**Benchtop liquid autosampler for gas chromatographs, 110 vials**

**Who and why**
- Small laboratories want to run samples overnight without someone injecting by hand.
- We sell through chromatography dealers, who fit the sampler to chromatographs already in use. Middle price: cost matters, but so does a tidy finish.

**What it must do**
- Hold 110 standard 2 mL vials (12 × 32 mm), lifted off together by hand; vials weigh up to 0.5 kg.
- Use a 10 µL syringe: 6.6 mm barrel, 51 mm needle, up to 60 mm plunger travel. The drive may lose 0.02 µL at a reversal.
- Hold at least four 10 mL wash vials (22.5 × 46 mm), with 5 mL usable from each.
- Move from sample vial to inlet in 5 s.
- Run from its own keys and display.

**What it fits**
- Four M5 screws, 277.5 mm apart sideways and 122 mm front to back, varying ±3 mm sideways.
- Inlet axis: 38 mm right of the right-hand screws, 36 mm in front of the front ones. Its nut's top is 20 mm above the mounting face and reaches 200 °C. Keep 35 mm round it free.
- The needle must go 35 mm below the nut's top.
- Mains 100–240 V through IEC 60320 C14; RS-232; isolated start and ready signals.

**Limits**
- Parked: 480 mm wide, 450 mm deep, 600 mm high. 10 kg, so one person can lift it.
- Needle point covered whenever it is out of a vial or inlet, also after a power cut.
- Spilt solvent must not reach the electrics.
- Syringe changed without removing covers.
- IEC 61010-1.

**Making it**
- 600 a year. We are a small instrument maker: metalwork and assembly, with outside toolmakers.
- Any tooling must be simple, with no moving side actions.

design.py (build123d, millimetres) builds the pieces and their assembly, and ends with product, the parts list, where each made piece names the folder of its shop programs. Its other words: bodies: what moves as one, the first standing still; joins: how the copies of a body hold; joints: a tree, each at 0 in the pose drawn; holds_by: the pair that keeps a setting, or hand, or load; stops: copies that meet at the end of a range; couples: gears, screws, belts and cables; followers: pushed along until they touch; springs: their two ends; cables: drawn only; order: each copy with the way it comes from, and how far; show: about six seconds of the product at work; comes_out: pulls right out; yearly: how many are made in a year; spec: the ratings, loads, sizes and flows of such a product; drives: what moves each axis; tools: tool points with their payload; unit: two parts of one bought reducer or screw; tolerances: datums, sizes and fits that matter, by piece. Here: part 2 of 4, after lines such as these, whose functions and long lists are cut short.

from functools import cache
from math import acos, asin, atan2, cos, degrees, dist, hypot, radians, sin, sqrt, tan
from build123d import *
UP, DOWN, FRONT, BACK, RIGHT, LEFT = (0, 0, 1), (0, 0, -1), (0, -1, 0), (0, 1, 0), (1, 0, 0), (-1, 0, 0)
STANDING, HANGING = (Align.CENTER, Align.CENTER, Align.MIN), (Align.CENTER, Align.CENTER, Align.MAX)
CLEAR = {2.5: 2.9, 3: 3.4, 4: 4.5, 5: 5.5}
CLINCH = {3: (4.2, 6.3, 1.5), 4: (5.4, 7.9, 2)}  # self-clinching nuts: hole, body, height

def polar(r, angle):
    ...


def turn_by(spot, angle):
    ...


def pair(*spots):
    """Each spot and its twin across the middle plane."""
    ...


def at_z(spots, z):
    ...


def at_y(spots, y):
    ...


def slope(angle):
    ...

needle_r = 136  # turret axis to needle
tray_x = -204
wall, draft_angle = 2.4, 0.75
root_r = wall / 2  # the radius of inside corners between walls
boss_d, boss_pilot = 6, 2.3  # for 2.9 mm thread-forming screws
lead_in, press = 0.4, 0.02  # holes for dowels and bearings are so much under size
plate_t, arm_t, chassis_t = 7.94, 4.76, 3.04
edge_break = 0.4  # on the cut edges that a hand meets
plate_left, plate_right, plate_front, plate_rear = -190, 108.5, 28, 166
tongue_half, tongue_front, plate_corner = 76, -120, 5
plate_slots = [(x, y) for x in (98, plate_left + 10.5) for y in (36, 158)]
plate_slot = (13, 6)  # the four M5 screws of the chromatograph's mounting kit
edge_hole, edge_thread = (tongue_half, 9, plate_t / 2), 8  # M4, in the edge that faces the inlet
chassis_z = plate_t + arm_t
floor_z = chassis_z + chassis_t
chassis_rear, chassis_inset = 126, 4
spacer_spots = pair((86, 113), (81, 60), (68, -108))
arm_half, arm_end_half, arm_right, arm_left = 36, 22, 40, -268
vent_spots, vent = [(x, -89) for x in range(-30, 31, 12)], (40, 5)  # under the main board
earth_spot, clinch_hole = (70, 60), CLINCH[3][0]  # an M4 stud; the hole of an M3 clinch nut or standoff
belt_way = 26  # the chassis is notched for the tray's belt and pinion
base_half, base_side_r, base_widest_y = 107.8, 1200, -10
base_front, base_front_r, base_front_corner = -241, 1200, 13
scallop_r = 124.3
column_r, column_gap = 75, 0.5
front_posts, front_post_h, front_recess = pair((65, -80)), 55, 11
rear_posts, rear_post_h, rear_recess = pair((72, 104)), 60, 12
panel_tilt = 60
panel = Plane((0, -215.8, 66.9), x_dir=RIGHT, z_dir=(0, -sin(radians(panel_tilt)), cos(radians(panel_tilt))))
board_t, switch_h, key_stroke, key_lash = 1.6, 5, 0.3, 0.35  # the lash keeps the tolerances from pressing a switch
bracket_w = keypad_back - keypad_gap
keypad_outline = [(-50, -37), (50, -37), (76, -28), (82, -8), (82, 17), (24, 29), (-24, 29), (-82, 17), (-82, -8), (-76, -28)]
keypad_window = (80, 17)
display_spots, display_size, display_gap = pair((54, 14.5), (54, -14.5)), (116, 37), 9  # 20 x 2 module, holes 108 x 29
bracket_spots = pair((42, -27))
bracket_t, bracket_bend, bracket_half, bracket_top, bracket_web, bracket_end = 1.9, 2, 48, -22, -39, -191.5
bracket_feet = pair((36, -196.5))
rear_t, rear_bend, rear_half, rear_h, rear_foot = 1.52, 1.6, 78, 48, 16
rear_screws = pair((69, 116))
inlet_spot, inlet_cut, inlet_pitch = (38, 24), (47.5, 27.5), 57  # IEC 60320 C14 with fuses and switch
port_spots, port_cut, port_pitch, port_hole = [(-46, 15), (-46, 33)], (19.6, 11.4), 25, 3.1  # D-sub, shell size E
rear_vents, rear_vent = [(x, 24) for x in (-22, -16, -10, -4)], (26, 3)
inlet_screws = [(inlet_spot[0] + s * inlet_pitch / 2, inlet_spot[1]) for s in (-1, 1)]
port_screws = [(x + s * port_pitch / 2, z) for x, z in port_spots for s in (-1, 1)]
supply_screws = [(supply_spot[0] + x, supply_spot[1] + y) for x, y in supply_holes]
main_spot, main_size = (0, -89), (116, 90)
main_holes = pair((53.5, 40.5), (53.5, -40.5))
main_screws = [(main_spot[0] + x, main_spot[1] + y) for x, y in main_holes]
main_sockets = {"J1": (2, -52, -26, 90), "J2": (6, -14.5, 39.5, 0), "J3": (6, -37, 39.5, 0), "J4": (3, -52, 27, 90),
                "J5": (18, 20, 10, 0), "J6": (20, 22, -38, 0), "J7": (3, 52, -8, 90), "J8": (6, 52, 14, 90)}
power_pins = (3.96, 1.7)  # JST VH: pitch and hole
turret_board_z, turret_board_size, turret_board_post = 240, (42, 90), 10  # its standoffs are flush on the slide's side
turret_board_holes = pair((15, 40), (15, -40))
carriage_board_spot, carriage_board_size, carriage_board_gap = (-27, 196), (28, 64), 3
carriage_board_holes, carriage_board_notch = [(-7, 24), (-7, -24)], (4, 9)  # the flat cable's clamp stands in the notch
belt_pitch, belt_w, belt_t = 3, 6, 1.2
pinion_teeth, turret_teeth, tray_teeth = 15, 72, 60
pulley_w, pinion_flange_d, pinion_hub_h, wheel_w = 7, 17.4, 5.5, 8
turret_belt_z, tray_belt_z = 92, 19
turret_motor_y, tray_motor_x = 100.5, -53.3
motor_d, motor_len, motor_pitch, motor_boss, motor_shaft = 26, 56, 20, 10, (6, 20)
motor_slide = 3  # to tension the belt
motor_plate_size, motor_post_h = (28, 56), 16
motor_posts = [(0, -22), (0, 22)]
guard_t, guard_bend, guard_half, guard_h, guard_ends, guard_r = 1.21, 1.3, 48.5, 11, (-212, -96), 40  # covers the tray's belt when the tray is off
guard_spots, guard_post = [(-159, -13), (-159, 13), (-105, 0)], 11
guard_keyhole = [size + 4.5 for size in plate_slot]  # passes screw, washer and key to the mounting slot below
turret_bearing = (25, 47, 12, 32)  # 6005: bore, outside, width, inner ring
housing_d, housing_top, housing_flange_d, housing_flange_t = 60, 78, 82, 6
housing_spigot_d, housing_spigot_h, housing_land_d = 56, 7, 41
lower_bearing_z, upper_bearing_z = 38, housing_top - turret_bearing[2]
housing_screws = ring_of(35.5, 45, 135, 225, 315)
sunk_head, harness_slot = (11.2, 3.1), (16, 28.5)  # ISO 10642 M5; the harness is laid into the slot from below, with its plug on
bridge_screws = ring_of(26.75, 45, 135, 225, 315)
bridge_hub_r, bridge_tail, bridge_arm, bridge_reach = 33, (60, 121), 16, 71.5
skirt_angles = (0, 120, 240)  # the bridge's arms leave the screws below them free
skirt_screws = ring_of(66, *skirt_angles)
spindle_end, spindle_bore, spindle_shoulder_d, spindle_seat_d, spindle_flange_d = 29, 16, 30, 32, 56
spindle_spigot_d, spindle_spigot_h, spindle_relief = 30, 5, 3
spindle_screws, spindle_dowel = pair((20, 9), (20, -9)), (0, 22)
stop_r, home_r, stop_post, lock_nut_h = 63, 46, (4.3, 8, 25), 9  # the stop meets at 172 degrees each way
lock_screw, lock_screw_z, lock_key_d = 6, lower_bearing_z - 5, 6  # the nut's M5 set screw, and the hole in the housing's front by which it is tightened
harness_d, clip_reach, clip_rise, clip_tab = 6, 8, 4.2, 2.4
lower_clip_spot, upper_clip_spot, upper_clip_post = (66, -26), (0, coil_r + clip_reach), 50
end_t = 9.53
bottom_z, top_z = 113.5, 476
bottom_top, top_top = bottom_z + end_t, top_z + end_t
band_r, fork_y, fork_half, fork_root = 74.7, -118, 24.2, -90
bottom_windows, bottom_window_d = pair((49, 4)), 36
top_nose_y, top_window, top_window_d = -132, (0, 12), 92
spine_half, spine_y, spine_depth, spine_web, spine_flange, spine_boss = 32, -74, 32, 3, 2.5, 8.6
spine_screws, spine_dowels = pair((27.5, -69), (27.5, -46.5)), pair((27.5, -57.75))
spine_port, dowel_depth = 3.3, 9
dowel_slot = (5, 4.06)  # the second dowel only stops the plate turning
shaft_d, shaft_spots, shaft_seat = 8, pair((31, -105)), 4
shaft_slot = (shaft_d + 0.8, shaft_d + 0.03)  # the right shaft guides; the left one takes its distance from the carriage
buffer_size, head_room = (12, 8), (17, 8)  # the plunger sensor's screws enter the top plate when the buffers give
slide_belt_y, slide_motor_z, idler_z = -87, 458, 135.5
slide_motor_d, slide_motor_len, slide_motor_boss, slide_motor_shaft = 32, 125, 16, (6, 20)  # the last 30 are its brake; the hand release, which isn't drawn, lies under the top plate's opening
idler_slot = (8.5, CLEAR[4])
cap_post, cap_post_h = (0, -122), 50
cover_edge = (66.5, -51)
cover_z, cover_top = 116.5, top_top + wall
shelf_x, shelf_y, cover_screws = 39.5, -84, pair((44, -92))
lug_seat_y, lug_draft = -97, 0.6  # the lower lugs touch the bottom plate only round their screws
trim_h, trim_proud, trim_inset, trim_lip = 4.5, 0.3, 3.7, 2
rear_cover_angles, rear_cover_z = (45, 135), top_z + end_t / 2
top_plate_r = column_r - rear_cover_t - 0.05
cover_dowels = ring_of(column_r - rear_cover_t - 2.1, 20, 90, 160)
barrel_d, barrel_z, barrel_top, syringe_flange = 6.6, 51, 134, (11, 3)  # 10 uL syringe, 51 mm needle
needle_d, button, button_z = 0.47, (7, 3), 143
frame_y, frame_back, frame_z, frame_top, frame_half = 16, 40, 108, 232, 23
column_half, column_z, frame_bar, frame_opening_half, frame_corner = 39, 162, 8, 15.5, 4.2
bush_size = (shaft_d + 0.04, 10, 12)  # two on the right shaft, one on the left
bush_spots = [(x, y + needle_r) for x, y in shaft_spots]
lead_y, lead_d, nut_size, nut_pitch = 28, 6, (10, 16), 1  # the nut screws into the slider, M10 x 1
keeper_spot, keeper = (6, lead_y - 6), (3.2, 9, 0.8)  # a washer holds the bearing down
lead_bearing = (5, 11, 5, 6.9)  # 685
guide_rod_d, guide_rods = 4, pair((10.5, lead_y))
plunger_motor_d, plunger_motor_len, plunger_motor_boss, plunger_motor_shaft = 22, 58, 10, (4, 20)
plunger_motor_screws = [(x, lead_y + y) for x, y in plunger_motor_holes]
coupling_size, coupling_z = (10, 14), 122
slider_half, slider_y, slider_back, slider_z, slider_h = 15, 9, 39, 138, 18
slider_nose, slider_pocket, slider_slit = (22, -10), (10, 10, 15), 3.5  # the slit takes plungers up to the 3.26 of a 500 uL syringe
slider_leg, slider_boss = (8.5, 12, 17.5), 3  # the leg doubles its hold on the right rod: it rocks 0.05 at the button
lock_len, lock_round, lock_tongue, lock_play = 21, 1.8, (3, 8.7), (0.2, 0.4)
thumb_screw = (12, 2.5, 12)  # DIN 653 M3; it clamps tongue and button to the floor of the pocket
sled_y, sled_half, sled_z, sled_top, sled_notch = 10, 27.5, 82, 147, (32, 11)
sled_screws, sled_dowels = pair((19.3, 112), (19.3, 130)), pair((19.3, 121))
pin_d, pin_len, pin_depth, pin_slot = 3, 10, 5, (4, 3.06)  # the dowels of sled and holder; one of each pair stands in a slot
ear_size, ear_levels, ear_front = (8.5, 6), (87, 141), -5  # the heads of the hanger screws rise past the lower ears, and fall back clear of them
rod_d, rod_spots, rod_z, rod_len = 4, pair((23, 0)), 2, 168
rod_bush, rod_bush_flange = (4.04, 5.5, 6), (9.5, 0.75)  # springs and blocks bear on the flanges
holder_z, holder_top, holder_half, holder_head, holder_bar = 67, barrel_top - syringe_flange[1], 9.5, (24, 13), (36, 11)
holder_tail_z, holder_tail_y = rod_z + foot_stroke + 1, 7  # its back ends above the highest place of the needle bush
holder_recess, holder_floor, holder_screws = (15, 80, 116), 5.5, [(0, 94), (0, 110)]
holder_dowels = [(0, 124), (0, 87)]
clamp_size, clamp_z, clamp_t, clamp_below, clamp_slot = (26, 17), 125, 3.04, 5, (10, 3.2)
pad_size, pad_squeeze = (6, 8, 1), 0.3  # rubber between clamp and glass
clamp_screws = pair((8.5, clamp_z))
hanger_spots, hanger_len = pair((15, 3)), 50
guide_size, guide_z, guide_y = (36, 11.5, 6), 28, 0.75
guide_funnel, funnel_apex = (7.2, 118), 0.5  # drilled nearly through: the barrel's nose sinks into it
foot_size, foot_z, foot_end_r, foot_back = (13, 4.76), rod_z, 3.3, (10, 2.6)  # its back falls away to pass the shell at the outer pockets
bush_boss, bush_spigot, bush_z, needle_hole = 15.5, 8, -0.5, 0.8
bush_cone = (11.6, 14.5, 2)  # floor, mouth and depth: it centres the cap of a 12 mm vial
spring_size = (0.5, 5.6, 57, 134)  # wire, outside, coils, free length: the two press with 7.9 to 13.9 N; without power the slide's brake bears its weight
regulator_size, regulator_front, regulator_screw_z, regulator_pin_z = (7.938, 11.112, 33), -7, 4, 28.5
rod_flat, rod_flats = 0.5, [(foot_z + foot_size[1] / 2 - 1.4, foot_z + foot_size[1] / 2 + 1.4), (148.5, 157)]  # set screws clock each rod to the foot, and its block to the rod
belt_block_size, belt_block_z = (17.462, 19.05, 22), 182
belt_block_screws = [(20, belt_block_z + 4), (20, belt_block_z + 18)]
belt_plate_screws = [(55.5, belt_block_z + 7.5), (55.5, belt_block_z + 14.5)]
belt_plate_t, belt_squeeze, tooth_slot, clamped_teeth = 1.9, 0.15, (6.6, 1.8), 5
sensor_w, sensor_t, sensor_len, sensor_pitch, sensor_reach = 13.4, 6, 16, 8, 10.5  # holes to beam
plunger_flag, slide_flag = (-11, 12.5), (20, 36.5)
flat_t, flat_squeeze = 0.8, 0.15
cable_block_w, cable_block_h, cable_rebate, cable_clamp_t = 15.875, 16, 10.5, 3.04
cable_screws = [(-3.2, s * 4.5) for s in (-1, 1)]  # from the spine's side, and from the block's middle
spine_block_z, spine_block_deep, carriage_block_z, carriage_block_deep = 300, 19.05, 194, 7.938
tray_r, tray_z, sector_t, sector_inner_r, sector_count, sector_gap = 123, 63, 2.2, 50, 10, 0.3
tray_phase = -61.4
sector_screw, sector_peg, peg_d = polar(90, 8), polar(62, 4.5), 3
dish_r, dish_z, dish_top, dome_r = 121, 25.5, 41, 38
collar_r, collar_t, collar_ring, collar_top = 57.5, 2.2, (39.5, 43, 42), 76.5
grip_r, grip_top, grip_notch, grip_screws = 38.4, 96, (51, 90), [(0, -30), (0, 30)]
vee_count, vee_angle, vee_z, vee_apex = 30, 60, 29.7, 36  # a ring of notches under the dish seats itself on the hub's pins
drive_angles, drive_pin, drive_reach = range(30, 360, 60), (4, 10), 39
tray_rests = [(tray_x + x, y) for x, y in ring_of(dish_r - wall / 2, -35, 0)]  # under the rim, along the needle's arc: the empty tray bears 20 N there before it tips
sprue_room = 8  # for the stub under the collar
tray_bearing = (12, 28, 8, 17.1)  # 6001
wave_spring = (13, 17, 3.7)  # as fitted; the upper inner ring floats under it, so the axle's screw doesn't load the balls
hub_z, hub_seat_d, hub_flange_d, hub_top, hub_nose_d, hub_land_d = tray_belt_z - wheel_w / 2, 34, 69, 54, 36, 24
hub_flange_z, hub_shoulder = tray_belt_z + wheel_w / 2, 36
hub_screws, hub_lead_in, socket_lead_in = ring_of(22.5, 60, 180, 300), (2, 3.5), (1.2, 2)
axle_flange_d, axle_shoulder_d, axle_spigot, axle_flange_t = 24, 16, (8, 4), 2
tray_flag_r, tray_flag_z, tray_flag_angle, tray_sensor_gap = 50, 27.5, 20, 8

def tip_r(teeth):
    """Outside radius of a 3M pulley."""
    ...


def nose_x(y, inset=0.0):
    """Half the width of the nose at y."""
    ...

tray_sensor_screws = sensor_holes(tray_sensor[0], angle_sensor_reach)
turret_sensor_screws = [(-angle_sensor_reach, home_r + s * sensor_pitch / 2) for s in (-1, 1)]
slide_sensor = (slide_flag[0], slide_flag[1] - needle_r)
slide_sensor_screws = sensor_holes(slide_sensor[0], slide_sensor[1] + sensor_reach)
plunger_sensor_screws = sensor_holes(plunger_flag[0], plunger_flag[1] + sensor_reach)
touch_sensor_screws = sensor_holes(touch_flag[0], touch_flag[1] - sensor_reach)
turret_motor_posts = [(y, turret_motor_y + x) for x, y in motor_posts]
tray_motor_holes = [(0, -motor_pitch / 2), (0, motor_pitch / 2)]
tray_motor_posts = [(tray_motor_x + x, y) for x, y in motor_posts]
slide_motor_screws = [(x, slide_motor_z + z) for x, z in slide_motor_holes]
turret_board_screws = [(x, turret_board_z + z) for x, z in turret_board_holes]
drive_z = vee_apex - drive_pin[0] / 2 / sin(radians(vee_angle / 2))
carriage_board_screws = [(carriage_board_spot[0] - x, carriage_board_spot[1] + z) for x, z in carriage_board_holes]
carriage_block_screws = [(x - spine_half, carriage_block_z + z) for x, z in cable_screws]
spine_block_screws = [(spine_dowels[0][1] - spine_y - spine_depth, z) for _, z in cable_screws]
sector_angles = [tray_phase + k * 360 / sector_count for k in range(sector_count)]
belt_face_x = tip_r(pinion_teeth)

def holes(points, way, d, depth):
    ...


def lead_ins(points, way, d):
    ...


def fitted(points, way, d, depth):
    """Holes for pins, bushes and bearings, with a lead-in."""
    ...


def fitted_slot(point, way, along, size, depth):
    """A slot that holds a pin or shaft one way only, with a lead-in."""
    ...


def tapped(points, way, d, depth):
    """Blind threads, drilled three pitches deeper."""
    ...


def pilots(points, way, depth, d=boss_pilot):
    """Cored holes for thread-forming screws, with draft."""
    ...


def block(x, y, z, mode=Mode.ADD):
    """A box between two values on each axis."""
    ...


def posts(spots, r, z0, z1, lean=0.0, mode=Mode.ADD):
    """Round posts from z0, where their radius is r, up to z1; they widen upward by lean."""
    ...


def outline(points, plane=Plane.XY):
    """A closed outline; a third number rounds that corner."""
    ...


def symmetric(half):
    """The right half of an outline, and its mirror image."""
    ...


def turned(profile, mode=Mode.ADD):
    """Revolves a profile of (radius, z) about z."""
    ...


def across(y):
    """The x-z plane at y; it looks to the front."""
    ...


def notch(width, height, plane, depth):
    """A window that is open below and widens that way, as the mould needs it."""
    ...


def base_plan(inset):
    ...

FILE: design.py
@cache
def make_dish():
    """The vials stand on it. Its socket finds the hub, its notches then find the pins at any angle, and a fin below gives home. Heights are from the floor."""
    r, under, roof, mouth = hub_nose_d / 2 + 0.1, dish_top - wall, tray_z - wall, hub_shoulder + 1.5
    deep = vee_apex - vee_z + 0.1
    with BuildPart() as vee:
        extrude(outline([(s * deep * slope(vee_angle / 2), vee_apex - deep) for s in (-1, 1)] + [(0, vee_apex, 0.6)], Plane.YZ.offset(dome_r - wall - 1)), wall + 2)
    with BuildPart() as dish:
        turned([(0, tray_z), (dome_r - 0.4, tray_z, root_r + wall), (dome_r, dish_top, root_r), (dish_r - 0.2, dish_top, 1), (dish_r, dish_z), (dish_r - wall + 0.2, dish_z),
                (dish_r - wall, under, root_r), (dome_r, under, root_r), (dome_r - 0.15, vee_z), (dome_r - wall + 0.25, vee_z), (dome_r - wall - 0.3, roof, root_r), (r + 2.4, roof, root_r),
                (r + 2.1, mouth), (r + 0.2 + socket_lead_in[0], mouth), (r + 0.2, mouth + socket_lead_in[1]), (r - 0.05, roof, root_r), (0, roof)])
        with BuildSketch(Plane.XY.offset(under)):
            with PolarLocations((dish_r + tray_flag_r + 8) / 2, sector_count, tray_phase - 8):
                Rectangle(dish_r - tray_flag_r - 11, 1.5)
        extrude(amount=-3)
        fin = outline([(tray_flag_r - 1, under), (tray_flag_r + 1, under), (tray_flag_r + 0.8, tray_flag_z), (tray_flag_r - 0.8, tray_flag_z)], Plane.XZ.rotated((0, 0, 180 - tray_flag_angle / 2)))
        revolve(fin, Axis.Z, tray_flag_angle)
        with PolarLocations(0, vee_count, drive_angles[0]):
            add(vee.part, mode=Mode.SUBTRACT)
        holes(at_z([turn_by(sector_screw, a) for a in sector_angles], dish_top), UP, CLEAR[3], wall)
        holes(at_z([turn_by(sector_peg, a) for a in sector_angles], dish_top), UP, peg_d + 0.3, wall)
        holes(at_z(grip_screws, tray_z), UP, CLEAR[3], wall)
        holes([(0, 0, tray_z)], UP, sprue_room, wall)
    return dish.part


@cache
def make_collar():
    inner, foot, rim = collar_ring
    h = collar_top - tray_z
    with BuildPart() as collar:
        turned([(0, 0), (collar_r, 0), (collar_r - 0.2, collar_t, 1), (foot, collar_t, 0.8), (rim, h, 1.2), (inner + 0.2, h, 0.6), (inner, collar_t, collar_t / 2), (0, collar_t)])
        holes(at_z(grip_screws, collar_t), UP, CLEAR[3], collar_t)
    return collar.part


def grip_window():
    return notch(grip_notch[0], grip_notch[1] - tray_z - collar_t, Plane((-3 * grip_r, 0, 0), x_dir=BACK, z_dir=RIGHT), 6 * grip_r)


@cache
def make_grip():
    h = grip_top - tray_z - collar_t
    r = grip_r - h * slope(draft_angle)
    with BuildPart() as grip:
        turned([(grip_r, 0), (r, h, 1.5), (0, h), (0, h - wall), (r - wall, h - wall, root_r), (grip_r - wall, 0)])
        add(grip_window(), mode=Mode.SUBTRACT)
        posts(grip_screws, boss_d / 2 - 0.2, 0, h - 1, 0.5)
        pilots(at_z(grip_screws, 0), DOWN, 13)
    return grip.part


# ---- Chassis and sheet metal

def through(spots, d, t):
    holes(at_z(spots, t), UP, d, t)


def slots(spots, size, angle=0):
    with BuildSketch() as sketch:
        with Locations(*spots):
            SlotOverall(*size, rotation=angle)
    return sketch.sketch


@cache
def make_mounting_plate():
    corners = [(plate_left, plate_rear), (plate_left, plate_front), (-tongue_half, plate_front), (-tongue_half, tongue_front),
               (tongue_half, tongue_front), (tongue_half, plate_front), (plate_right, plate_front), (plate_right, plate_rear)]
    with BuildPart() as plate:
        extrude(outline([(*c, plate_corner) for c in corners]), plate_t)
        extrude(slots(plate_slots, plate_slot), plate_t, mode=Mode.SUBTRACT)
        chamfer(plate.edges().filter_by(Plane.XY), edge_break)
        through(housing_screws, CLEAR[5], plate_t)
        posts(housing_screws, sunk_head[0] / 2, 0, (sunk_head[0] - CLEAR[5]) / 2, -45, Mode.SUBTRACT)
        through(spacer_spots, 4, plate_t)
        tapped([edge_hole], RIGHT, 4, edge_thread)
    return plate.part


@cache
def make_tray_arm():
    """Sets the tray's axle at its distance from the turret's housing."""
    (x, y), lobe = tray_rests[0], 6.5
    rear = [(arm_right, arm_half, 8), (-tongue_half, arm_half, 20), (arm_left, arm_end_half, 8)]
    front = [(arm_left, -arm_end_half, 8), (x - 5 * lobe, -arm_half, 8), (x - lobe, y - lobe, 6), (x + lobe, y - lobe, 6), (-tongue_half, -arm_half, 8), (arm_right, -arm_half, 8)]
    with BuildPart() as arm:
        extrude(outline(rear + front), arm_t)
        through(tray_rests, 4, arm_t)
        through([(0, 0)], housing_spigot_d, arm_t)
        fitted([(tray_x, 0, arm_t)], UP, axle_spigot[0], arm_t)
        through(housing_screws, CLEAR[5], arm_t)
        through(tray_sensor_screws + guard_spots, 3, arm_t)
        through(tray_motor_posts, 9, arm_t)
    return arm.part


@cache
def make_chassis():
    with BuildPart() as chassis:
        with BuildSketch() as plan:
            add(base_plan(chassis_inset))
            with Locations((0, (base_front + chassis_rear) / 2)):
                Rectangle(2 * base_half, chassis_rear - base_front, mode=Mode.INTERSECT)
            with Locations(*pair((tray_x, 0))):
                Circle(scallop_r + chassis_inset, mode=Mode.SUBTRACT)
            fillet(plan.vertices().filter_by(lambda v: abs(v.Y) < scallop_r), 3)
        extrude(amount=chassis_t)
        extrude(slots([(tray_motor_x - belt_way - 1, 0)], (3 * belt_way, belt_way)), chassis_t, mode=Mode.SUBTRACT)
        chamfer(chassis.edges().filter_by(Plane.XY), edge_break)
        extrude(slots(vent_spots, vent, 90), chassis_t, mode=Mode.SUBTRACT)
        through([(0, 0)], housing_spigot_d + 0.6, chassis_t)
        through(housing_screws, CLEAR[5], chassis_t)
        through(spacer_spots + front_posts + rear_posts + tray_motor_posts, CLEAR[4], chassis_t)
        through(bracket_feet, CLEAR[3], chassis_t)
        through([earth_spot], 4, chassis_t)
        through(main_screws + supply_screws + rear_screws + [lower_clip_spot], 3, chassis_t)
    return chassis.part


@cache
def make_chassis_spacer():
    with BuildPart() as spacer:
        Cylinder(7, arm_t, align=STANDING)
        through([(0, 0)], CLEAR[4], arm_t)
    return spacer.part


@cache
def make_rear_panel():
    """z = 0 is the chassis, y = 0 the panel's outside."""
    t, r = rear_t, rear_bend
    with BuildPart() as sheet:
        extrude(outline([(-rear_foot, 0), (0, 0, r + t), (0, rear_h), (-t, rear_h), (-t, t, r), (-rear_foot, t)], Plane.YZ), rear_half, both=True)
        with BuildSketch(across(1)):
            with Locations(inlet_spot):
                RectangleRounded(*inlet_cut, 1)
            with Locations(*port_spots):
                RectangleRounded(*port_cut, 2)
            with Locations(*rear_vents):
                SlotOverall(*rear_vent, rotation=90)
        extrude(amount=t + 1, mode=Mode.SUBTRACT)
        holes(at_y(inlet_screws, 0), BACK, clinch_hole, t)
        holes(at_y(port_screws, 0), BACK, port_hole, t)
        through([(x, y - chassis_rear) for x, y in rear_screws], CLEAR[3], t)
    return sheet.part


def on_panel(v, w):
    """A point of the keypad's frame as (y, z)."""
    p = panel.from_local_coords((0, v, w))
    return (p.Y, p.Z)


def bracket_knee(v, z):
    """Where the keypad bracket's web, at v, meets the height z."""
    y0, z0 = on_panel(v, 0)
    return (y0 + (z0 - z) * slope(panel_tilt), z)


@cache
def make_keypad_bracket():
    """Stands on the chassis and carries the keypad; its web lies along the push on the keys."""
    t, r = bracket_t, bracket_bend
    section = [on_panel(bracket_top, bracket_w), (*on_panel(bracket_web, bracket_w), r + t), (*bracket_knee(bracket_web, floor_z), r + t), (bracket_end, floor_z),
               (bracket_end, floor_z + t), (*bracket_knee(bracket_web + t, floor_z + t), r), (*on_panel(bracket_web + t, bracket_w - t), r), on_panel(bracket_top, bracket_w - t)]
    with BuildPart() as bracket:
        extrude(outline(section, Plane.YZ), bracket_half, both=True)
        holes([panel.from_local_coords(p) for p in at_z(bracket_spots, bracket_w)], panel.z_dir, CLEAR[3], t)
        holes(at_z(bracket_feet, floor_z), DOWN, clinch_hole, t)
    return bracket.part


@cache
def make_motor_plate():
    """Carries the motor of tray or turret; its slots tension the belt, and their screws lie clear of the pinion."""
    with BuildPart() as plate:
        with BuildSketch():
            RectangleRounded(*motor_plate_size, 4)
        extrude(amount=chassis_t)
        extrude(slots(motor_posts, (CLEAR[4] + motor_slide, CLEAR[4])), chassis_t, mode=Mode.SUBTRACT)
        through([(0, 0)], motor_boss + 0.3, chassis_t)
        through(tray_motor_holes, CLEAR[3], chassis_t)
    return plate.part


@cache
def make_belt_cover():
    """Shuts in the tray's belt, and both nips at the hub. z = 0 is its top."""
    t, r = guard_t, guard_bend
    section = symmetric([(guard_half, 0, r + t), (guard_half, -guard_h), (guard_half - t, -guard_h), (guard_half - t, -t, r)][::-1])
    with BuildPart() as guard:
        extrude(outline(section, Plane.YZ.offset(guard_ends[0])), guard_ends[1] - guard_ends[0])
        holes([(tray_x, 0, 0)], UP, 2 * guard_r, t)
        extrude(slots([min(plate_slots)], guard_keyhole), -t, mode=Mode.SUBTRACT)
        holes(at_z(guard_spots, 0), UP, CLEAR[3], t)
    return guard.part


@cache
def make_bridge():
    """Lies on the turret's housing, and carries the turret's motor, the skirt, the stop and the home pin."""
    with BuildPart() as bridge:
        with BuildSketch() as plan:
            Circle(bridge_hub_r)
            add(outline(symmetric([(bridge_tail[0] / 2, 0), (bridge_tail[0] / 2, bridge_tail[1], 8)])))
            with PolarLocations(bridge_reach / 2, len(skirt_angles), skirt_angles[0]):
                SlotOverall(bridge_reach, bridge_arm)
        extrude(amount=chassis_t)
        through([(0, 0)], housing_land_d, chassis_t)
        through(bridge_screws, CLEAR[3], chassis_t)
        through(skirt_screws, 3, chassis_t)
        fitted([(0, home_r, chassis_t)], UP, 3 - press, chassis_t)
        through([(0, stop_r)], CLEAR[4], chassis_t)
        extrude(slots([(0, turret_motor_y)], (motor_d + 1 + motor_slide, motor_d + 1), 90), chassis_t, mode=Mode.SUBTRACT)
        through(turret_motor_posts, CLINCH[4][0], chassis_t)
    return bridge.part


# ---- Turret joint and tray hub. Profiles are (radius, height above the floor)

def broken(profile, edge=lead_in):
    """Chamfers every outside right angle of a closed profile that runs counter-clockwise."""
    out = []
    for a, b, c in zip(profile[-1:] + profile, profile, profile[1:] + profile[:1]):
        u, v = [((q[0] - p[0]) / dist(p, q), (q[1] - p[1]) / dist(p, q)) for p, q in ((a, b), (b, c))]
        if b[0] > 0 and u[0] * v[1] - u[1] * v[0] > 0.99 and min(dist(a, b), dist(b, c)) > 2 * edge:
            out += [(b[0] - edge * u[0], b[1] - edge * u[1]), (b[0] + edge * v[0], b[1] + edge * v[1])]
        else:
            out.append(b)
    return out


def stack(outside, inside):
    """The section of a turned piece from its outside and inside steps, each (diameter, from, to), listed upward."""
    rim, bore = [[(d / 2, z) for d, *ends in steps for z in ends] for steps in (outside, inside)]
    return broken(rim + bore[::-1])


housing_bottom, lower_seat_top = floor_z - housing_spigot_h, lower_bearing_z + turret_bearing[2]
housing_outside = [(housing_spigot_d - 0.3, housing_bottom, floor_z), (housing_flange_d, floor_z, floor_z + housing_flange_t), (housing_d, floor_z + housing_flange_t, housing_top)]
housing_inside = [(turret_bearing[1] + 1.8, housing_bottom, lower_bearing_z - 1), (turret_bearing[1] - press, lower_bearing_z - 1, lower_seat_top),
                  (housing_land_d, lower_seat_top, upper_bearing_z), (turret_bearing[1] - press, upper_bearing_z, housing_top)]


@cache
def make_turret_housing():
    with BuildPart() as housing:
        turned(stack(housing_outside, housing_inside))
        holes(at_z(housing_screws, floor_z + housing_flange_t), UP, 5, housing_flange_t)
        tapped(at_z(bridge_screws, housing_top), UP, 3, 7)
        holes([(0, -housing_d / 2, lock_screw_z)], FRONT, lock_key_d, housing_d / 2)
        block((0, housing_flange_d), (-harness_slot[0] / 2, harness_slot[0] / 2), (housing_bottom, harness_slot[1]), Mode.SUBTRACT)
    return housing.part


wheel_z = turret_belt_z - wheel_w / 2
spindle_thread_top = lower_bearing_z - spindle_relief + 1
spindle_outside = [(turret_bearing[0], spindle_end, spindle_thread_top), (turret_bearing[0] - 2.3, spindle_thread_top, lower_bearing_z + 1), (turret_bearing[0], lower_bearing_z + 1, lower_seat_top + 1),
                   (turret_bearing[0] - 0.4, lower_seat_top + 1, upper_bearing_z - 1), (turret_bearing[0], upper_bearing_z - 1, housing_top), (spindle_shoulder_d, housing_top, wheel_z),
                   (spindle_seat_d - 0.04, wheel_z, wheel_z + wheel_w), (spindle_flange_d, wheel_z + wheel_w, bottom_z), (spindle_spigot_d - 0.04, bottom_z, bottom_z + spindle_spigot_h)]
spindle_inside = [(spindle_bore, spindle_end, bottom_z + spindle_spigot_h)]


@cache
def make_turret_spindle():
    """Hollow, for the harness. Its lower end has the M25 x 1.5 thread of a KMK 5 lock nut."""
    with BuildPart() as spindle:
        turned(stack(spindle_outside, spindle_inside))
        holes(at_z(spindle_screws, bottom_z), UP, 4, bottom_z - wheel_z - wheel_w)
        fitted([(*spindle_dowel, bottom_z)], UP, 4 - press, dowel_depth)
    return spindle.part


tray_bearing_z = (hub_z + 1, hub_top - wave_spring[2] - tray_bearing[2])
hub_outside = [(hub_seat_d - 0.04, hub_z, hub_flange_z), (hub_flange_d, hub_flange_z, hub_shoulder), (hub_nose_d, hub_shoulder, hub_top)]
hub_land_z, drive_depth = tray_bearing_z[0] + tray_bearing[2], hub_flange_d / 2 - drive_reach + drive_pin[1]
hub_inside = [(tray_bearing[1] - press, hub_z, hub_land_z), (hub_land_d, hub_land_z, tray_bearing_z[1]), (tray_bearing[1] - press, tray_bearing_z[1], hub_top)]


@cache
def make_tray_hub():
    with BuildPart() as hub:
        turned(stack(hub_outside, hub_inside))
        holes(at_z(hub_screws, hub_shoulder), UP, 3, hub_shoulder - hub_flange_z)
        r, (wide, long) = hub_nose_d / 2, hub_lead_in
        turned([(r - wide, hub_top), (r, hub_top), (r, hub_top - long)], Mode.SUBTRACT)
        for a in drive_angles:
            holes([(*polar(hub_flange_d / 2, a), drive_z)], (*polar(1, a), 0), drive_pin[0] - press, drive_depth)
    return hub.part


axle_z, axle_top = chassis_z - axle_spigot[1], hub_top
axle_outside = [(axle_spigot[0] - 0.03, axle_z, chassis_z), (axle_flange_d, chassis_z, chassis_z + axle_flange_t), (axle_shoulder_d, chassis_z + axle_flange_t, tray_bearing_z[0]),
                (tray_bearing[0] - 0.01, tray_bearing_z[0], axle_top)]
axle_thread = 12


@cache
def make_tray_axle():
    with BuildPart() as axle:
        turned(stack(axle_outside, [(0, axle_z, axle_top)]))
        tapped([(0, 0, axle_top)], UP, 5, axle_thread)
        tapped([(0, 0, axle_z)], DOWN, 5, axle_thread)
    return axle.part

# ---- Turret frame

def shelf_relief():
    """Where the bottom plate is thinned for the webs of cover and trim."""
    with BuildSketch() as relief:
        for side in (-1, 1):
            add(outline([(side * (shelf_x - 1), lug_seat_y - 10), (side * (shelf_x - 1), shelf_y + 3, 4.2), (side * (shelf_x + 22), shelf_y + 3), (side * (shelf_x + 22), lug_seat_y - 10)]))
    return relief.sketch


relief_depth = cover_z + wall - bottom_z
sink_d, sink_depth = 8, 4.4


def bottom_plan():
    inset, rear = trim_inset + 0.5, cover_edge[1] - 1
    with BuildSketch() as plan:
        Circle(band_r)
        prong = [(shelf_x - 1.5, fork_y, 2), (shelf_x - 1.5, lug_seat_y, 1), (nose_x(lug_seat_y, inset), lug_seat_y, 1)]
        add(outline(symmetric(prong + [(nose_x(rear, inset), rear, 1), (column_r / 2, -20)])))
        add(outline(symmetric([(fork_half, fork_y - 1), (fork_half, fork_root, 4)])), mode=Mode.SUBTRACT)
        with Locations(*bottom_windows):
            Circle(bottom_window_d / 2, mode=Mode.SUBTRACT)
    return plan.sketch


@cache
def make_bottom_plate():
    """Its round edge is the grey band of the column; the slide passes through its fork. Its pins are pressed in until they are flush."""
    left, right = at_z(shaft_spots, end_t)
    with BuildPart() as plate:
        extrude(bottom_plan(), end_t)
        fitted([(0, 0, 0)], DOWN, spindle_spigot_d, end_t)
        extrude(shelf_relief(), relief_depth, mode=Mode.SUBTRACT)
        through(spindle_screws + spine_screws + shaft_spots[1:], CLEAR[4], end_t)
        through(shaft_spots[:1], CLEAR[5], end_t)
        holes(at_z(spine_screws, 0), DOWN, sink_d, sink_depth)
        fitted([right], UP, shaft_d + press, shaft_seat)
        fitted_slot(left, UP, RIGHT, shaft_slot, shaft_seat)
        fitted(at_z(spine_dowels[:1], end_t), UP, 4 + press, end_t)
        fitted_slot((*spine_dowels[1], end_t), UP, RIGHT, dowel_slot, end_t)
        fitted_slot((*spindle_dowel, 0), DOWN, BACK, dowel_slot, end_t)
        fitted(at_z(cover_dowels, end_t), UP, 4 - press, end_t)
        fitted([(0, -stop_r, 0)], DOWN, 6 - press, end_t)
        through(cover_screws + turret_sensor_screws + [upper_clip_spot], 3, end_t)
    return plate.part


@cache
def make_top_plate():
    r, inset, rear = top_plate_r, wall + 0.8, -72
    with BuildPart() as plate:
        with BuildSketch():
            Circle(r)
            add(outline(symmetric([(nose_x(top_nose_y, inset), top_nose_y, 4), (nose_x(rear, inset), rear, 4), (r / 2, -30)])))
        extrude(amount=end_t)
        through([top_window], top_window_d, end_t)
        through(spine_screws, CLEAR[4], end_t)
        fitted(at_z(spine_dowels[:1], 0), DOWN, 4 + press, end_t)
        fitted_slot((*spine_dowels[1], 0), DOWN, RIGHT, dowel_slot, end_t)
        fitted(at_z(shaft_spots[1:], 0), DOWN, shaft_slot[1], end_t)
        fitted_slot((*shaft_spots[0], 0), DOWN, RIGHT, shaft_slot, end_t)
        through([slide_sensor], 6, end_t)
        extrude(slots([(plunger_flag[0], plunger_flag[1] + sensor_reach - needle_r)], head_room), end_t, mode=Mode.SUBTRACT)
        through(cover_screws + slide_sensor_screws + [cap_post], 3, end_t)
        for a in rear_cover_angles:
            tapped([(*polar(r, a), end_t / 2)], (*polar(1, a), 0), 3, 8)
    return plate.part


def spine_section():
    """The extruded channel, with a port for each screw; the dowels' bosses are solid."""
    inner, web, end = spine_half - spine_flange, spine_y + spine_web, spine_y + spine_depth
    with BuildSketch() as section:
        add(outline(symmetric([(inner, web), (inner, end, 0.8), (spine_half, end, 0.8), (spine_half, spine_y, 1)])))
        with Locations(*spine_screws, *spine_dowels):
            Circle(spine_boss / 2)
        with Locations(*[(x, (web + y) / 2) for x, y in spine_screws[:2]]):
            Rectangle(spine_boss - 0.6, 3)
        with Locations(*spine_screws):
            Circle(spine_port / 2, mode=Mode.SUBTRACT)
    return section.sketch


spine_len, spine_thread = top_z - bottom_top, 14


def on_spine(spots):
    return [(x, spine_y, z - bottom_top) for x, z in spots]


spine_block_taps = [(-spine_half, spine_y + spine_depth + y, spine_block_z + z - bottom_top) for y, z in spine_block_screws]
spine_side = spine_half - spine_dowels[1][0] + spine_boss / 2


def idler_way():
    with BuildSketch(across(spine_y)) as slot:
        with Locations((0, idler_z - bottom_top)):
            SlotOverall(*idler_slot, rotation=90)
    return slot.sketch


@cache
def make_spine():
    """Both ends are milled in one set-up: they set the guide shafts upright."""
    with BuildPart() as spine:
        extrude(spine_section(), spine_len)
        for z, way in ((0, DOWN), (spine_len, UP)):
            holes(at_z(spine_screws, z), way, 4, spine_thread)
            fitted(at_z(spine_dowels, z), way, 4 - press, dowel_depth)
        holes(on_spine([(0, slide_motor_z)]), FRONT, slide_motor_boss + 0.1, spine_web)
        holes(on_spine(slide_motor_screws), FRONT, CLEAR[3], spine_web)
        holes(on_spine(turret_board_screws), FRONT, clinch_hole, spine_web)
        extrude(idler_way(), -spine_web, mode=Mode.SUBTRACT)
        holes(spine_block_taps, LEFT, 3, spine_side)
    return spine.part


# ---- Needle slide

frame_floor, frame_roof = frame_z + frame_bar, frame_top - frame_bar
access_d, flag_depth, frame_thread = 3.3, 7, 6


def carriage_plan():
    with BuildSketch(across(frame_back)) as plan:
        add(outline(symmetric([(frame_half, frame_z), (frame_half, column_z, frame_corner), (column_half, column_z), (column_half, frame_top)])))
        with Locations((0, (frame_floor + frame_roof) / 2)):
            RectangleRounded(2 * frame_opening_half, frame_roof - frame_floor, frame_corner, mode=Mode.SUBTRACT)
    return plan.sketch


@cache
def make_carriage():
    """Runs on the two shafts; the plunger's slider moves in its opening. Bushes and rods are pressed in until they are flush."""
    with BuildPart() as carriage:
        extrude(carriage_plan(), frame_back - frame_y)
        fitted(at_z(bush_spots, frame_top), UP, bush_size[1], frame_top - column_z + 1)
        lead_ins(at_z(bush_spots[1:], column_z), DOWN, bush_size[1])
        holes([(0, lead_y, frame_top)], UP, nut_size[0] + 0.2, frame_bar)
        fitted([(0, lead_y, frame_top)], UP, lead_bearing[1] - press / 2, lead_bearing[2])
        holes(at_z(plunger_motor_screws, frame_top), UP, access_d, frame_bar)
        fitted(at_z(guide_rods, frame_top), UP, guide_rod_d + 0.03, frame_bar + 1)
        fitted([(*slide_flag, frame_top)], UP, 3 - press, flag_depth + 1)
        tapped(at_z(plunger_sensor_screws, frame_top), UP, 3, frame_thread - 1)
        tapped([(*keeper_spot, frame_top)], UP, 3, frame_thread)
        holes(at_z(guide_rods, frame_z), DOWN, guide_rod_d - press, frame_bar + 1)
        fitted([(0, lead_y, frame_z)], DOWN, plunger_motor_boss + press, frame_bar)
        holes(at_z(plunger_motor_screws, frame_z), DOWN, CLEAR[2.5], frame_bar)
        fitted(at_y(sled_dowels, frame_y), FRONT, pin_d - press, pin_depth + 1)
        tapped(at_y(sled_screws + touch_sensor_screws, frame_y), FRONT, 3, frame_thread)
        tapped(at_y(belt_block_screws + carriage_board_screws, frame_back), BACK, 3, frame_thread + 1)
        tapped(at_y(carriage_block_screws, frame_back), BACK, 3, frame_thread)
    return carriage.part


def sled_plan():
    w, h = sled_notch
    return outline(symmetric([(sled_half, sled_z), (sled_half, sled_top), (w / 2, sled_top), (w / 2, sled_top - h, frame_corner)]), across(frame_y))


@cache
def make_sled():
    """Screwed to the front of the carriage; its four ears guide the foot's rods."""
    with BuildPart() as sled:
        extrude(sled_plan(), frame_y - sled_y)
        for side in (-1, 1):
            for z in ear_levels:
                block((side * sled_half, side * (sled_half - ear_size[0])), (ear_front, sled_y), (z, z + ear_size[1]))
        fitted(at_z(rod_spots, sled_top), UP, rod_bush[1], sled_top - sled_z)
        lead_ins(at_z(rod_spots, ear_levels[0]), DOWN, rod_bush[1])
        left, right = at_y(sled_dowels, frame_y)
        fitted([right], BACK, pin_d + press, frame_y - sled_y)
        fitted_slot(left, BACK, RIGHT, pin_slot, frame_y - sled_y)
        fitted(at_y(holder_dowels, frame_y), BACK, pin_d - press, frame_y - sled_y)
        holes(at_y(sled_screws, sled_y), FRONT, CLEAR[3], frame_y - sled_y)
        holes(at_y(holder_screws, sled_y), FRONT, 3, frame_y - sled_y)
    return sled.part


holder_front = pad_squeeze - pad_size[2] - barrel_d / 2


def holder_plan():
    bar, head = holder_z + holder_bar[1], holder_top - holder_head[1]
    half = [(holder_bar[0] / 2, holder_tail_z), (holder_bar[0] / 2, bar), (holder_half, bar, 2.4), (holder_half, head, 2.4), (holder_head[0] / 2, head), (holder_head[0] / 2, holder_top)]
    return outline(symmetric(half), across(sled_y))


def holder_pocket():
    w, z0, z1 = holder_recess
    return outline(symmetric([(w / 2, z0, 2.5), (w / 2, z1, 2.5)]), across(holder_floor))


@cache
def make_syringe_holder():
    """The holder for 5 and 10 uL syringes: the 6.6 barrel lies in its groove, and the flange on its top.

    To change the syringe, take off clamp and lock and run the plunger up by 35. The barrel then lifts straight out of both needle guides, and comes forward.
    """
    with BuildPart() as holder:
        extrude(holder_plan(), sled_y - holder_front)
        extrude(holder_pocket(), holder_floor - holder_front, mode=Mode.SUBTRACT)
        block((-barrel_d / 2 - 0.03, barrel_d / 2 + 0.03), (holder_front, barrel_d / 2), (holder_z, holder_top), Mode.SUBTRACT)
        block((-holder_bar[0], holder_bar[0]), (holder_front, holder_tail_y), (holder_tail_z, holder_z), Mode.SUBTRACT)
        upper, lower = at_y(holder_dowels, sled_y)
        fitted([upper], BACK, pin_d + press, sled_y - holder_front)
        fitted_slot(lower, BACK, UP, pin_slot, sled_y - holder_front)
        holes(at_y(holder_screws, holder_floor), FRONT, CLEAR[3], sled_y - holder_floor)
        holes(at_y(clamp_screws, holder_front), FRONT, 4, sled_y - holder_front)
        holes(at_z(hanger_spots, holder_z), DOWN, 3.2, holder_bar[1])
    return holder.part


@cache
def make_syringe_clamp():
    """Its slot takes the edge of the syringe's flange, and keeps it down. y = 0 is its screws."""
    with BuildPart() as clamp:
        with BuildSketch():
            with Locations((0, clamp_size[1] / 2 - clamp_below)):
                RectangleRounded(*clamp_size, 3)
            with Locations((0, barrel_top - clamp_z - clamp_slot[1] / 2)):
                RectangleRounded(*clamp_slot, 0.8, mode=Mode.SUBTRACT)
        extrude(amount=clamp_t)
        through([(x, 0) for x, _ in clamp_screws], CLEAR[4], clamp_t)
    return clamp.part


slider_top = slider_z + slider_h
nut_screw_z = slider_z + slider_h / 2
lock_y, lock_z = slider_nose[1] + slider_pocket[2], button_z + slider_pocket[1] / 2
boss_top, leg_z = slider_top + slider_boss, slider_z - slider_leg[2]


def slider_plan():
    x, y = slider_nose[0] / 2, slider_nose[1]
    return outline(symmetric([(x, y), (x, slider_y, 3.3), (slider_half, slider_y), (slider_half, slider_back)]), Plane.XY.offset(slider_z))


def leg_plan():
    w, deep, _ = slider_leg
    return outline([(x, lead_y + s * deep / 2) for x, s in ((slider_half - w, -1), (slider_half, -1), (slider_half, 1), (slider_half - w, 1))], Plane.XY.offset(leg_z))


def slider_mouth():
    w, h, deep = slider_pocket
    return outline(symmetric([(w / 2, button_z, 1.7), (w / 2, button_z + h, 1.7)]), across(slider_nose[1] + deep))


def slider_slot():
    with BuildSketch(Plane.XY.offset(slider_z)) as slot:
        with Locations((0, slider_nose[1] / 2 - 1)):
            SlotCenterToCenter(2 - slider_nose[1], slider_slit, rotation=90)
    return slot.sketch


@cache
def make_plunger_slider():
    """Rides on two rods; its nose takes the plunger's button."""
    with BuildPart() as slider:
        extrude(slider_plan(), slider_h)
        extrude(leg_plan(), slider_leg[2])
        block((-slider_nose[0] / 2, slider_nose[0] / 2), (slider_nose[1], lock_y), (slider_top, boss_top))
        holes([(0, lead_y, slider_top)], UP, nut_size[0], slider_h)
        fitted(at_z(guide_rods[:1], slider_top), UP, guide_rod_d + 0.1, slider_h)
        fitted(at_z(guide_rods[1:], slider_top), UP, guide_rod_d + 0.03, slider_top - leg_z)
        fitted([(*plunger_flag, slider_top)], UP, 3 - 0.03, flag_depth + 1)
        holes([(0, slider_back, nut_screw_z)], BACK, 3, slider_back - lead_y)
        holes([(0, 0, boss_top)], UP, 3, boss_top - lock_z)
        extrude(slider_mouth(), slider_pocket[2], mode=Mode.SUBTRACT)
        extrude(slider_slot(), button_z - slider_z, mode=Mode.SUBTRACT)
    return slider.part


def lock_plan():
    w, h = [size - play for size, play in zip(slider_pocket, lock_play)]
    return outline(symmetric([(w / 2, -h / 2, lock_round), (w / 2, h / 2, lock_round)]))


@cache
def make_plunger_lock():
    """Its tongue is pushed in over the button; turned over, it takes the thicker button of larger syringes."""
    w, h, _ = slider_pocket
    with BuildPart() as lock:
        extrude(lock_plan(), lock_len)
        for y in ((-h, button[1] - h / 2), (button[1] + lock_tongue[0] - h / 2, h)):
            block((-w, w), y, (0, lock_tongue[1]), Mode.SUBTRACT)
    return lock.part


foot_top, foot_screw_z = foot_z + foot_size[1], foot_z + foot_size[1] / 2
foot_screws = [(x, -foot_size[0] / 2, foot_size[1] / 2) for x, _ in rod_spots]


@cache
def make_guide_foot():
    (w, t), end = foot_size, rod_spots[1][0] + foot_end_r
    with BuildPart() as foot:
        extrude(outline(symmetric([(end, -w / 2, 1), (end, foot_back[1], foot_end_r), (foot_back[0], w / 2, 5)])), t)
        fitted(at_z(rod_spots, t), UP, rod_d + 0.03, t)
        fitted([(0, 0, 0)], DOWN, bush_spigot, t)
        holes([(0, -w / 2, t / 2)], FRONT, 2.5, w / 2)
        holes(foot_screws, FRONT, 2.5, w / 2)
    return foot.part


bush_rim = bush_z - bush_cone[2]
needle_bush_outside = [(bush_boss, bush_rim, foot_z), (bush_spigot - 0.06, foot_z, foot_top)]
bush_groove_d, bush_groove = 7, [foot_screw_z + s * 1.3 for s in (-1, 1)]  # for the set screw
funnel_d, funnel_z = 4, 3.5


@cache
def make_needle_bush():
    """The lower needle guide, which centres the cap and lands on the hot inlet."""
    floor, mouth, _ = bush_cone
    with BuildPart() as bush:
        turned([(mouth / 2, bush_rim), (bush_boss / 2, bush_rim)] + stack(needle_bush_outside, [(0, bush_rim, foot_top)])[2:-1] + [(0, bush_z), (floor / 2, bush_z)])
        turned([(bush_groove_d / 2, bush_groove[0]), (bush_spigot, bush_groove[0]), (bush_spigot, bush_groove[1]), (bush_groove_d / 2, bush_groove[1])], Mode.SUBTRACT)
        turned([(0, bush_z), (needle_hole / 2, bush_z), (needle_hole / 2, funnel_z + needle_hole / 2 * slope(31)), (funnel_d / 2, funnel_z + funnel_d / 2 * slope(31)),
                (funnel_d / 2, foot_top), (0, foot_top)], Mode.SUBTRACT)
    return bush.part


def guide_plan():
    length, width, _ = guide_size
    return outline(symmetric([(length / 2, guide_y - width / 2, 2), (length / 2, guide_y + width / 2, 2)]))


@cache
def make_middle_guide():
    """Steadies the needle half way; it hangs on two long screws until the foot lifts it. Its funnel finds the needle."""
    with BuildPart() as guide:
        extrude(guide_plan(), guide_size[2])
        through(hanger_spots, 3, guide_size[2])
        r, point = guide_funnel[0] / 2, guide_funnel[1] / 2
        turned([(0, funnel_apex), (r, funnel_apex + r / slope(point)), (r, guide_size[2]), (0, guide_size[2])], Mode.SUBTRACT)
        through([(0, 0)], needle_hole + 0.2, guide_size[2])
    return guide.part


@cache
def make_foot_rod():
    """Bright bar, with two flats in one plane; the foot's set screw stands in the short one as in a notch."""
    with BuildPart() as rod:
        turned(stack([(rod_d, rod_z, rod_z + rod_len)], [(0, rod_z, rod_z + rod_len)]))
        for ends in rod_flats:
            block((-rod_d, rod_d), (-rod_d, rod_flat - rod_d / 2), ends, Mode.SUBTRACT)
    return rod.part


@cache
def make_foot_spring():
    with BuildPart() as spring:
        tube(spring_size[1] - 2 * spring_size[0], spring_size[1], spring_top - spring_z)
    return spring.part


spring_z, spring_top = foot_top, ear_levels[0] - rod_bush_flange[1]


@cache
def make_regulator_block():
    """Clamped on its rod, it sets the foot so that the needle's tip is just hidden."""
    w, deep, h = regulator_size
    with BuildPart() as regulator:
        block((-w / 2, w / 2), (regulator_front, regulator_front + deep), (0, h))
        fitted([(0, 0, 0)], DOWN, rod_d + 0.1, h)
        holes([(0, regulator_front, regulator_screw_z)], FRONT, 3, -regulator_front)
        fitted([(0, regulator_front + deep, regulator_pin_z)], BACK, 3 - press, deep)
    return regulator.part


belt_y = slide_belt_y + needle_r
belt_groove = (belt_y - belt_w / 2 - 0.3, belt_y + belt_w / 2 + 0.3)
belt_block_back = frame_back + belt_block_size[1]


@cache
def make_belt_block():
    """The belt lies in its groove, and the plate squeezes it there."""
    w, _, h = belt_block_size
    z = (belt_block_z, belt_block_z + h)
    with BuildPart() as bar:
        block((belt_face_x, belt_face_x + w), (frame_back, belt_block_back), z)
        block((belt_face_x, belt_face_x + belt_t - belt_squeeze), belt_groove, z, Mode.SUBTRACT)
        holes(at_y(belt_block_screws, belt_block_back), BACK, CLEAR[3], belt_block_size[1])
        tapped([(belt_face_x, y, z) for y, z in belt_plate_screws], LEFT, 3, 7)
    return bar.part


@cache
def make_belt_plate():
    """Its slots take the belt's teeth. x is the slide's y, y its z."""
    middle = belt_block_z + belt_block_size[2] / 2
    with BuildPart() as plate:
        with BuildSketch():
            with Locations((belt_y + 2.25, middle)):
                RectangleRounded(15.5, belt_block_size[2] - 4, 1.5)
            with Locations((belt_y, middle)), GridLocations(0, belt_pitch, 1, clamped_teeth):
                Rectangle(*tooth_slot, mode=Mode.SUBTRACT)
        extrude(amount=belt_plate_t)
        through(belt_plate_screws, CLEAR[3], belt_plate_t)
    return plate.part


def cable_block(deep):
    """y = 0 is the face for the clamp. The flat cable lies in the rebate, and stands proud of it by its squeeze."""
    z = (-cable_block_h / 2, cable_block_h / 2)
    block((-cable_block_w, 0), (-deep, 0), z)
    block((-cable_block_w, cable_rebate - cable_block_w), (flat_squeeze - flat_t, 0), z, Mode.SUBTRACT)


@cache
def make_spine_cable_block():
    with BuildPart() as bar:
        cable_block(spine_block_deep)
        tapped(at_y(cable_screws, 0), BACK, 3, frame_thread + 1)
        holes([(0, y, z) for y, z in spine_block_screws], RIGHT, CLEAR[3], cable_block_w)
    return bar.part


@cache
def make_carriage_cable_block():
    with BuildPart() as bar:
        cable_block(carriage_block_deep)
        holes(at_y(cable_screws, 0), BACK, CLEAR[3], carriage_block_deep)
    return bar.part


@cache
def make_cable_clamp():
    with BuildPart() as clamp:
        with BuildSketch():
            with Locations((-cable_block_w / 2, 0)):
                RectangleRounded(cable_block_w, cable_block_h, 1.5)
        extrude(amount=cable_clamp_t)
        through(cable_screws, CLEAR[3], cable_clamp_t)
    return clamp.part


# ---- Boards, bare

def bare_board(size, spots):
    with BuildPart() as board:
        with BuildSketch():
            RectangleRounded(*size, 2)
        extrude(amount=board_t)
        through(spots, 3.2, board_t)
    return board.part


@cache
def make_main_board():
    _, x, y, _ = main_sockets["J1"]
    with BuildPart() as board:
        add(bare_board(main_size, main_holes))
        through([(x, y + s * power_pins[0] / 2) for s in (-1, 1)], power_pins[1], board_t)
    return board.part


@cache
def make_turret_board():
    return bare_board(turret_board_size, turret_board_holes)


@cache
def make_carriage_board():
    (x, y), (w, h) = carriage_board_notch, [size / 2 for size in carriage_board_size]
    with BuildPart() as board:
        extrude(outline([(*corner, 2) for corner in ((-w, -h), (x, -h), (x, y), (w, y), (w, h), (-w, h))]), board_t)
        through(carriage_board_holes, 3.2, board_t)
    return board.part


@cache
def make_keypad_board():
    with BuildPart() as board:
        with BuildSketch():
            add(outline(keypad_outline))
            RectangleRounded(*keypad_window, 1, mode=Mode.SUBTRACT)
        extrude(amount=board_t)
        through(display_spots + bracket_spots, 3.2, board_t)
    return board.part


# ---- Bought parts

HEADS = {"ISO4762": {2.5: (4.5, 2.5), 3: (5.5, 3), 4: (7, 4), 5: (8.5, 5)}, "ISO7380": {2.5: (4.7, 1.4), 3: (5.7, 1.65), 4: (7.6, 2.2), 5: (9.5, 2.75)},
         "ISO7045": {3: (5.6, 2.4), 4: (8, 3.1)}, "TAPPING": {2.2: (4.2, 1.83), 2.9: (5.5, 2.41)}, "DIN84": {4: (7, 2.6)}}
NUTS = {3: (5.5, 2.4), 4: (7, 3.2)}


def tube(bore, outside, length, z=0.0):
    posts([(0, 0)], outside / 2, z, z + length)
    posts([(0, 0)], bore / 2, z, z + length, mode=Mode.SUBTRACT)


def hexagon(flats, z0, z1, mode=Mode.ADD):
    with BuildSketch(Plane.XY.offset(z0)) as sketch:
        RegularPolygon(flats / 2, 6, major_radius=False)
    extrude(sketch.sketch, z1 - z0, mode=mode)


@cache
def make_standard(name):
    """A screw, pin, nut, stud, standoff or foot by its standard's name."""
    kind, size = name.split()
    d, length = (*map(float, size.lstrip("M").split("x")), 0)[:2]
    r = d / 2
    with BuildPart() as part:
        if kind in HEADS:
            across_head, high = HEADS[kind][d]
            k = across_head / 2
            tip = [(0.3, -length), (r, 0.8 * d - length)] if kind == "TAPPING" else [(0.78 * r, -length), (r, 0.12 * d - length)]
            head = {"ISO4762": [(k, high, 0.1 * d)], "DIN84": [(k, high, 0.1 * d)], "ISO7380": [(k, 0.2 * high), (0.75 * k, 0.7 * high), (0.42 * k, high)]}.get(kind, [(k, high, 0.48 * high)])
            turned([(0, -length), *tip, (r, 0), (k, 0), *head, (0, high)])
            if kind in ("ISO4762", "ISO7380"):
                hexagon((0.8 if kind == "ISO4762" else 0.6) * d, 0.4 * high, high, Mode.SUBTRACT)
            elif kind == "DIN84":
                block((-k, k), (-0.15 * d, 0.15 * d), (0.55 * high, high), Mode.SUBTRACT)
            else:
                for x, y in ((0.5 * k, 0.1 * d), (0.1 * d, 0.5 * k)):
                    block((-x, x), (-y, y), (0.4 * high, high), Mode.SUBTRACT)
        elif kind == "ISO10642":
            turned([(0, -length), (0.78 * r, -length), (r, 0.12 * d - length), (r, -sunk_head[1]), (sunk_head[0] / 2, 0), (0, 0)])
            hexagon(0.6 * d, -0.4 * d, 0, Mode.SUBTRACT)
        elif kind == "ISO4026":
            turned([(0, -length), (0.78 * r, -length), (r, 0.12 * d - length), (r, 0), (0, 0)])
            hexagon(r, -0.4 * d, 0, Mode.SUBTRACT)
        elif kind == "ISO2338":
            turned(broken([(0, 0), (r, 0), (r, length), (0, length)], 0.1 * d))
        elif kind == "ISO4032":
            flats, high = NUTS[d]
            hexagon(flats, 0, high)
            through([(0, 0)], d, high)
        elif kind == "CLINCH":
            tube(d, *CLINCH[d][1:])
            tube(d, CLINCH[d][0], 0.9, -0.9)
        elif kind == "STANDOFF":
            tube(d, CLINCH[d][0], length)
        elif kind == "STUD":
            turned([(0, 0), (r, 0), (r, length - 0.12 * d), (0.78 * r, length), (0, length)])
        elif kind == "ISO10511":
            hexagon(7, 0, 3.2)
            posts([(0, 0)], 3.2, 3.2, 5)
            through([(0, 0)], d, 5)
        elif kind == "FOOT":
            turned([(0, 0), (r, 0), (0.84 * r, -length), (0, -length)])
    return part.part


@cache
def make_sleeve(bore, outside, length):
    """A spacer, washer, rubber ring or bearing ring."""
    with BuildPart() as sleeve:
        tube(bore, outside, length)
    return sleeve.part


@cache
def make_bush(size, flange=None):
    """A polymer plain bush; it is sold a little over its bore's size."""
    bore, outside, length = size
    steps = [(flange[0], 0, flange[1])] if flange else []
    with BuildPart() as bush:
        turned(broken([(d / 2, z) for d, *ends in steps + [(outside + 2 * press, flange[1] if flange else 0, length)] for z in ends] + [(bore / 2, length), (bore / 2, 0)], 0.2))
    return bush.part


def make_inner_ring(size):
    return make_sleeve(size[0], size[3], size[2])


def make_outer_ring(size):
    return make_sleeve(size[3] + 0.5, size[1], size[2])


STUD, PILLAR_THREAD = 5, 7.5


@cache
def make_standoff(length):
    """M3, male and female."""
    with BuildPart() as post:
        hexagon(NUTS[3][0], 0, length)
        posts([(0, 0)], 1.5, -STUD, 0)
        holes([(0, 0, length)], UP, 3, min(length - 1, 9))
    return post.part


@cache
def make_pillar(length):
    """M4, female at both ends."""
    with BuildPart() as pillar:
        hexagon(NUTS[4][0], 0, length)
        holes([(0, 0, length)], UP, 4, PILLAR_THREAD)
        holes([(0, 0, 0)], DOWN, 4, PILLAR_THREAD)
    return pillar.part


@cache
def make_cable_clip():
    """A P-clip for the harness, which runs along y."""
    with BuildPart() as clip:
        block((-4, clip_reach), (-4, 4), (0, clip_tab))
        with Locations(Location((clip_reach, 0, clip_rise), (90, 0, 0))):
            Cylinder(clip_rise, 8)
            Cylinder(harness_d / 2, 8, mode=Mode.SUBTRACT)
        through([(0, 0)], 3.2, clip_tab)
    return clip.part


@cache
def make_thumb_screw():
    """Its knurl isn't drawn"""
    d, high, length = thumb_screw
    with BuildPart() as screw:
        turned(broken([(0, -length), (1.5, -length), (1.5, 0), (d / 2, 0), (d / 2, high), (0, high)], 0.3))
    return screw.part


@cache
def make_clamp_pad():
    with BuildPart() as pad:
        Box(*pad_size, align=HANGING)
    return pad.part


@cache
def make_lock_nut():
    """KMK 5; z = 0 is the face on the bearing. It is run up with 1 N m, which sets the bearings to 200 N, and its set screw locks it there."""
    with BuildPart() as nut:
        turned([(12.5, 0), (15.8, 0), (19, -2), (19, -lock_nut_h), (12.5, -lock_nut_h)])
        with PolarLocations(19, 4, 45):
            Box(4, 5, lock_nut_h, align=HANGING, mode=Mode.SUBTRACT)
        holes([(0, -19, lock_screw_z - lower_bearing_z)], FRONT, 5, 19)
    return nut.part


@cache
def make_guide_shaft():
    length = top_top - bottom_top + shaft_seat - 0.5
    with BuildPart() as shaft:
        turned(stack([(shaft_d, 0, length)], [(0, 0, length)]))
        holes([(0, 0, 0)], DOWN, 4, 10)
    return shaft.part


@cache
def make_gearmotor(d, length, boss, shaft_d, spots, thread):
    """The case, from its face down: gearbox, motor, encoder."""
    r, gear, back = d / 2, 0.38 * length, 0.87 * length
    with BuildPart() as case:
        turned([(shaft_d / 2 + 0.05, 2), (boss / 2 - 0.02, 2), (boss / 2 - 0.02, 0), (r, 0), (r, -gear), (r - 0.4, -gear), (r - 0.4, -back), (r - 4, -back), (r - 4, -back - 1.5),
                (r - 0.4, -back - 1.5), (r - 0.4, -length, 1), (0, -length), (0, -8), (shaft_d / 2 + 0.05, -8)])
        holes(at_z(spots, 0), UP, thread, 6)
    return case.part


@cache
def make_motor_shaft(d, length):
    with BuildPart() as shaft:
        turned(stack([(d, -7.9, length)], [(0, -7.9, length)]))
        block((d / 2 - 0.5, d), (-d, d), (3, length), Mode.SUBTRACT)
    return shaft.part


def toothed(teeth, width):
    """A 3M pulley's body about z = 0."""
    with BuildSketch(Plane.XY.offset(-width / 2)) as rim:
        Circle(tip_r(teeth))
        with PolarLocations(tip_r(teeth) - 0.35, teeth):
            Circle(0.9, mode=Mode.SUBTRACT)
    extrude(rim.sketch, width)


pinion_hub_z = -pulley_w / 2 - 1 - pinion_hub_h
pinion_screw_z = pinion_hub_z + pinion_hub_h / 2


@cache
def make_pinion(bore):
    with BuildPart() as pulley:
        toothed(pinion_teeth, pulley_w)
        for z in (-pulley_w / 2 - 1, pulley_w / 2):
            posts([(0, 0)], pinion_flange_d / 2, z, z + 1)
        posts([(0, 0)], bore / 2 + 3.3, pinion_hub_z, pinion_hub_z + pinion_hub_h)
        posts([(0, 0)], bore / 2, pinion_hub_z, pulley_w, mode=Mode.SUBTRACT)
        holes([(bore / 2 + 3.3, 0, pinion_screw_z)], RIGHT, 3, 4.3)
    return pulley.part


@cache
def make_wheel(teeth, bore, spots, d):
    with BuildPart() as pulley:
        toothed(teeth, wheel_w)
        holes([(0, 0, wheel_w / 2)], UP, bore, wheel_w)
        holes(at_z(spots, wheel_w / 2), UP, CLEAR[d], wheel_w)
    return pulley.part


idler_sleeve = (4, 7, pulley_w + 3)

@cache
def make_idler():
    with BuildPart() as idler:
        toothed(pinion_teeth, pulley_w)
        for z in (-pulley_w / 2 - 1, pulley_w / 2):
            posts([(0, 0)], pinion_flange_d / 2, z, z + 1)
        posts([(0, 0)], idler_sleeve[1] / 2 + 0.05, -pulley_w, pulley_w, mode=Mode.SUBTRACT)
    return idler.part


@cache
def make_belt(teeth, distance):
    """From a wheel at the origin to a pinion on +x; its teeth aren't drawn"""
    with BuildPart() as belt:
        with BuildSketch():
            for more, mode in ((belt_t, Mode.ADD), (0, Mode.SUBTRACT)):
                big, small = tip_r(teeth) + more, tip_r(pinion_teeth) + more
                a = degrees(acos((big - small) / distance))
                p, q = polar(big, a), (distance + polar(small, a)[0], polar(small, a)[1])
                with BuildLine():
                    ThreePointArc(p, (-big, 0), (p[0], -p[1]))
                    Line((p[0], -p[1]), (q[0], -q[1]))
                    ThreePointArc((q[0], -q[1]), (distance + small, 0), q)
                    Line(q, p)
                make_face(mode=mode)
        extrude(amount=belt_w / 2, both=True)
    return belt.part


coupling_top = coupling_z + coupling_size[1]
coupling_screws = (coupling_z + 3, coupling_top - 3)
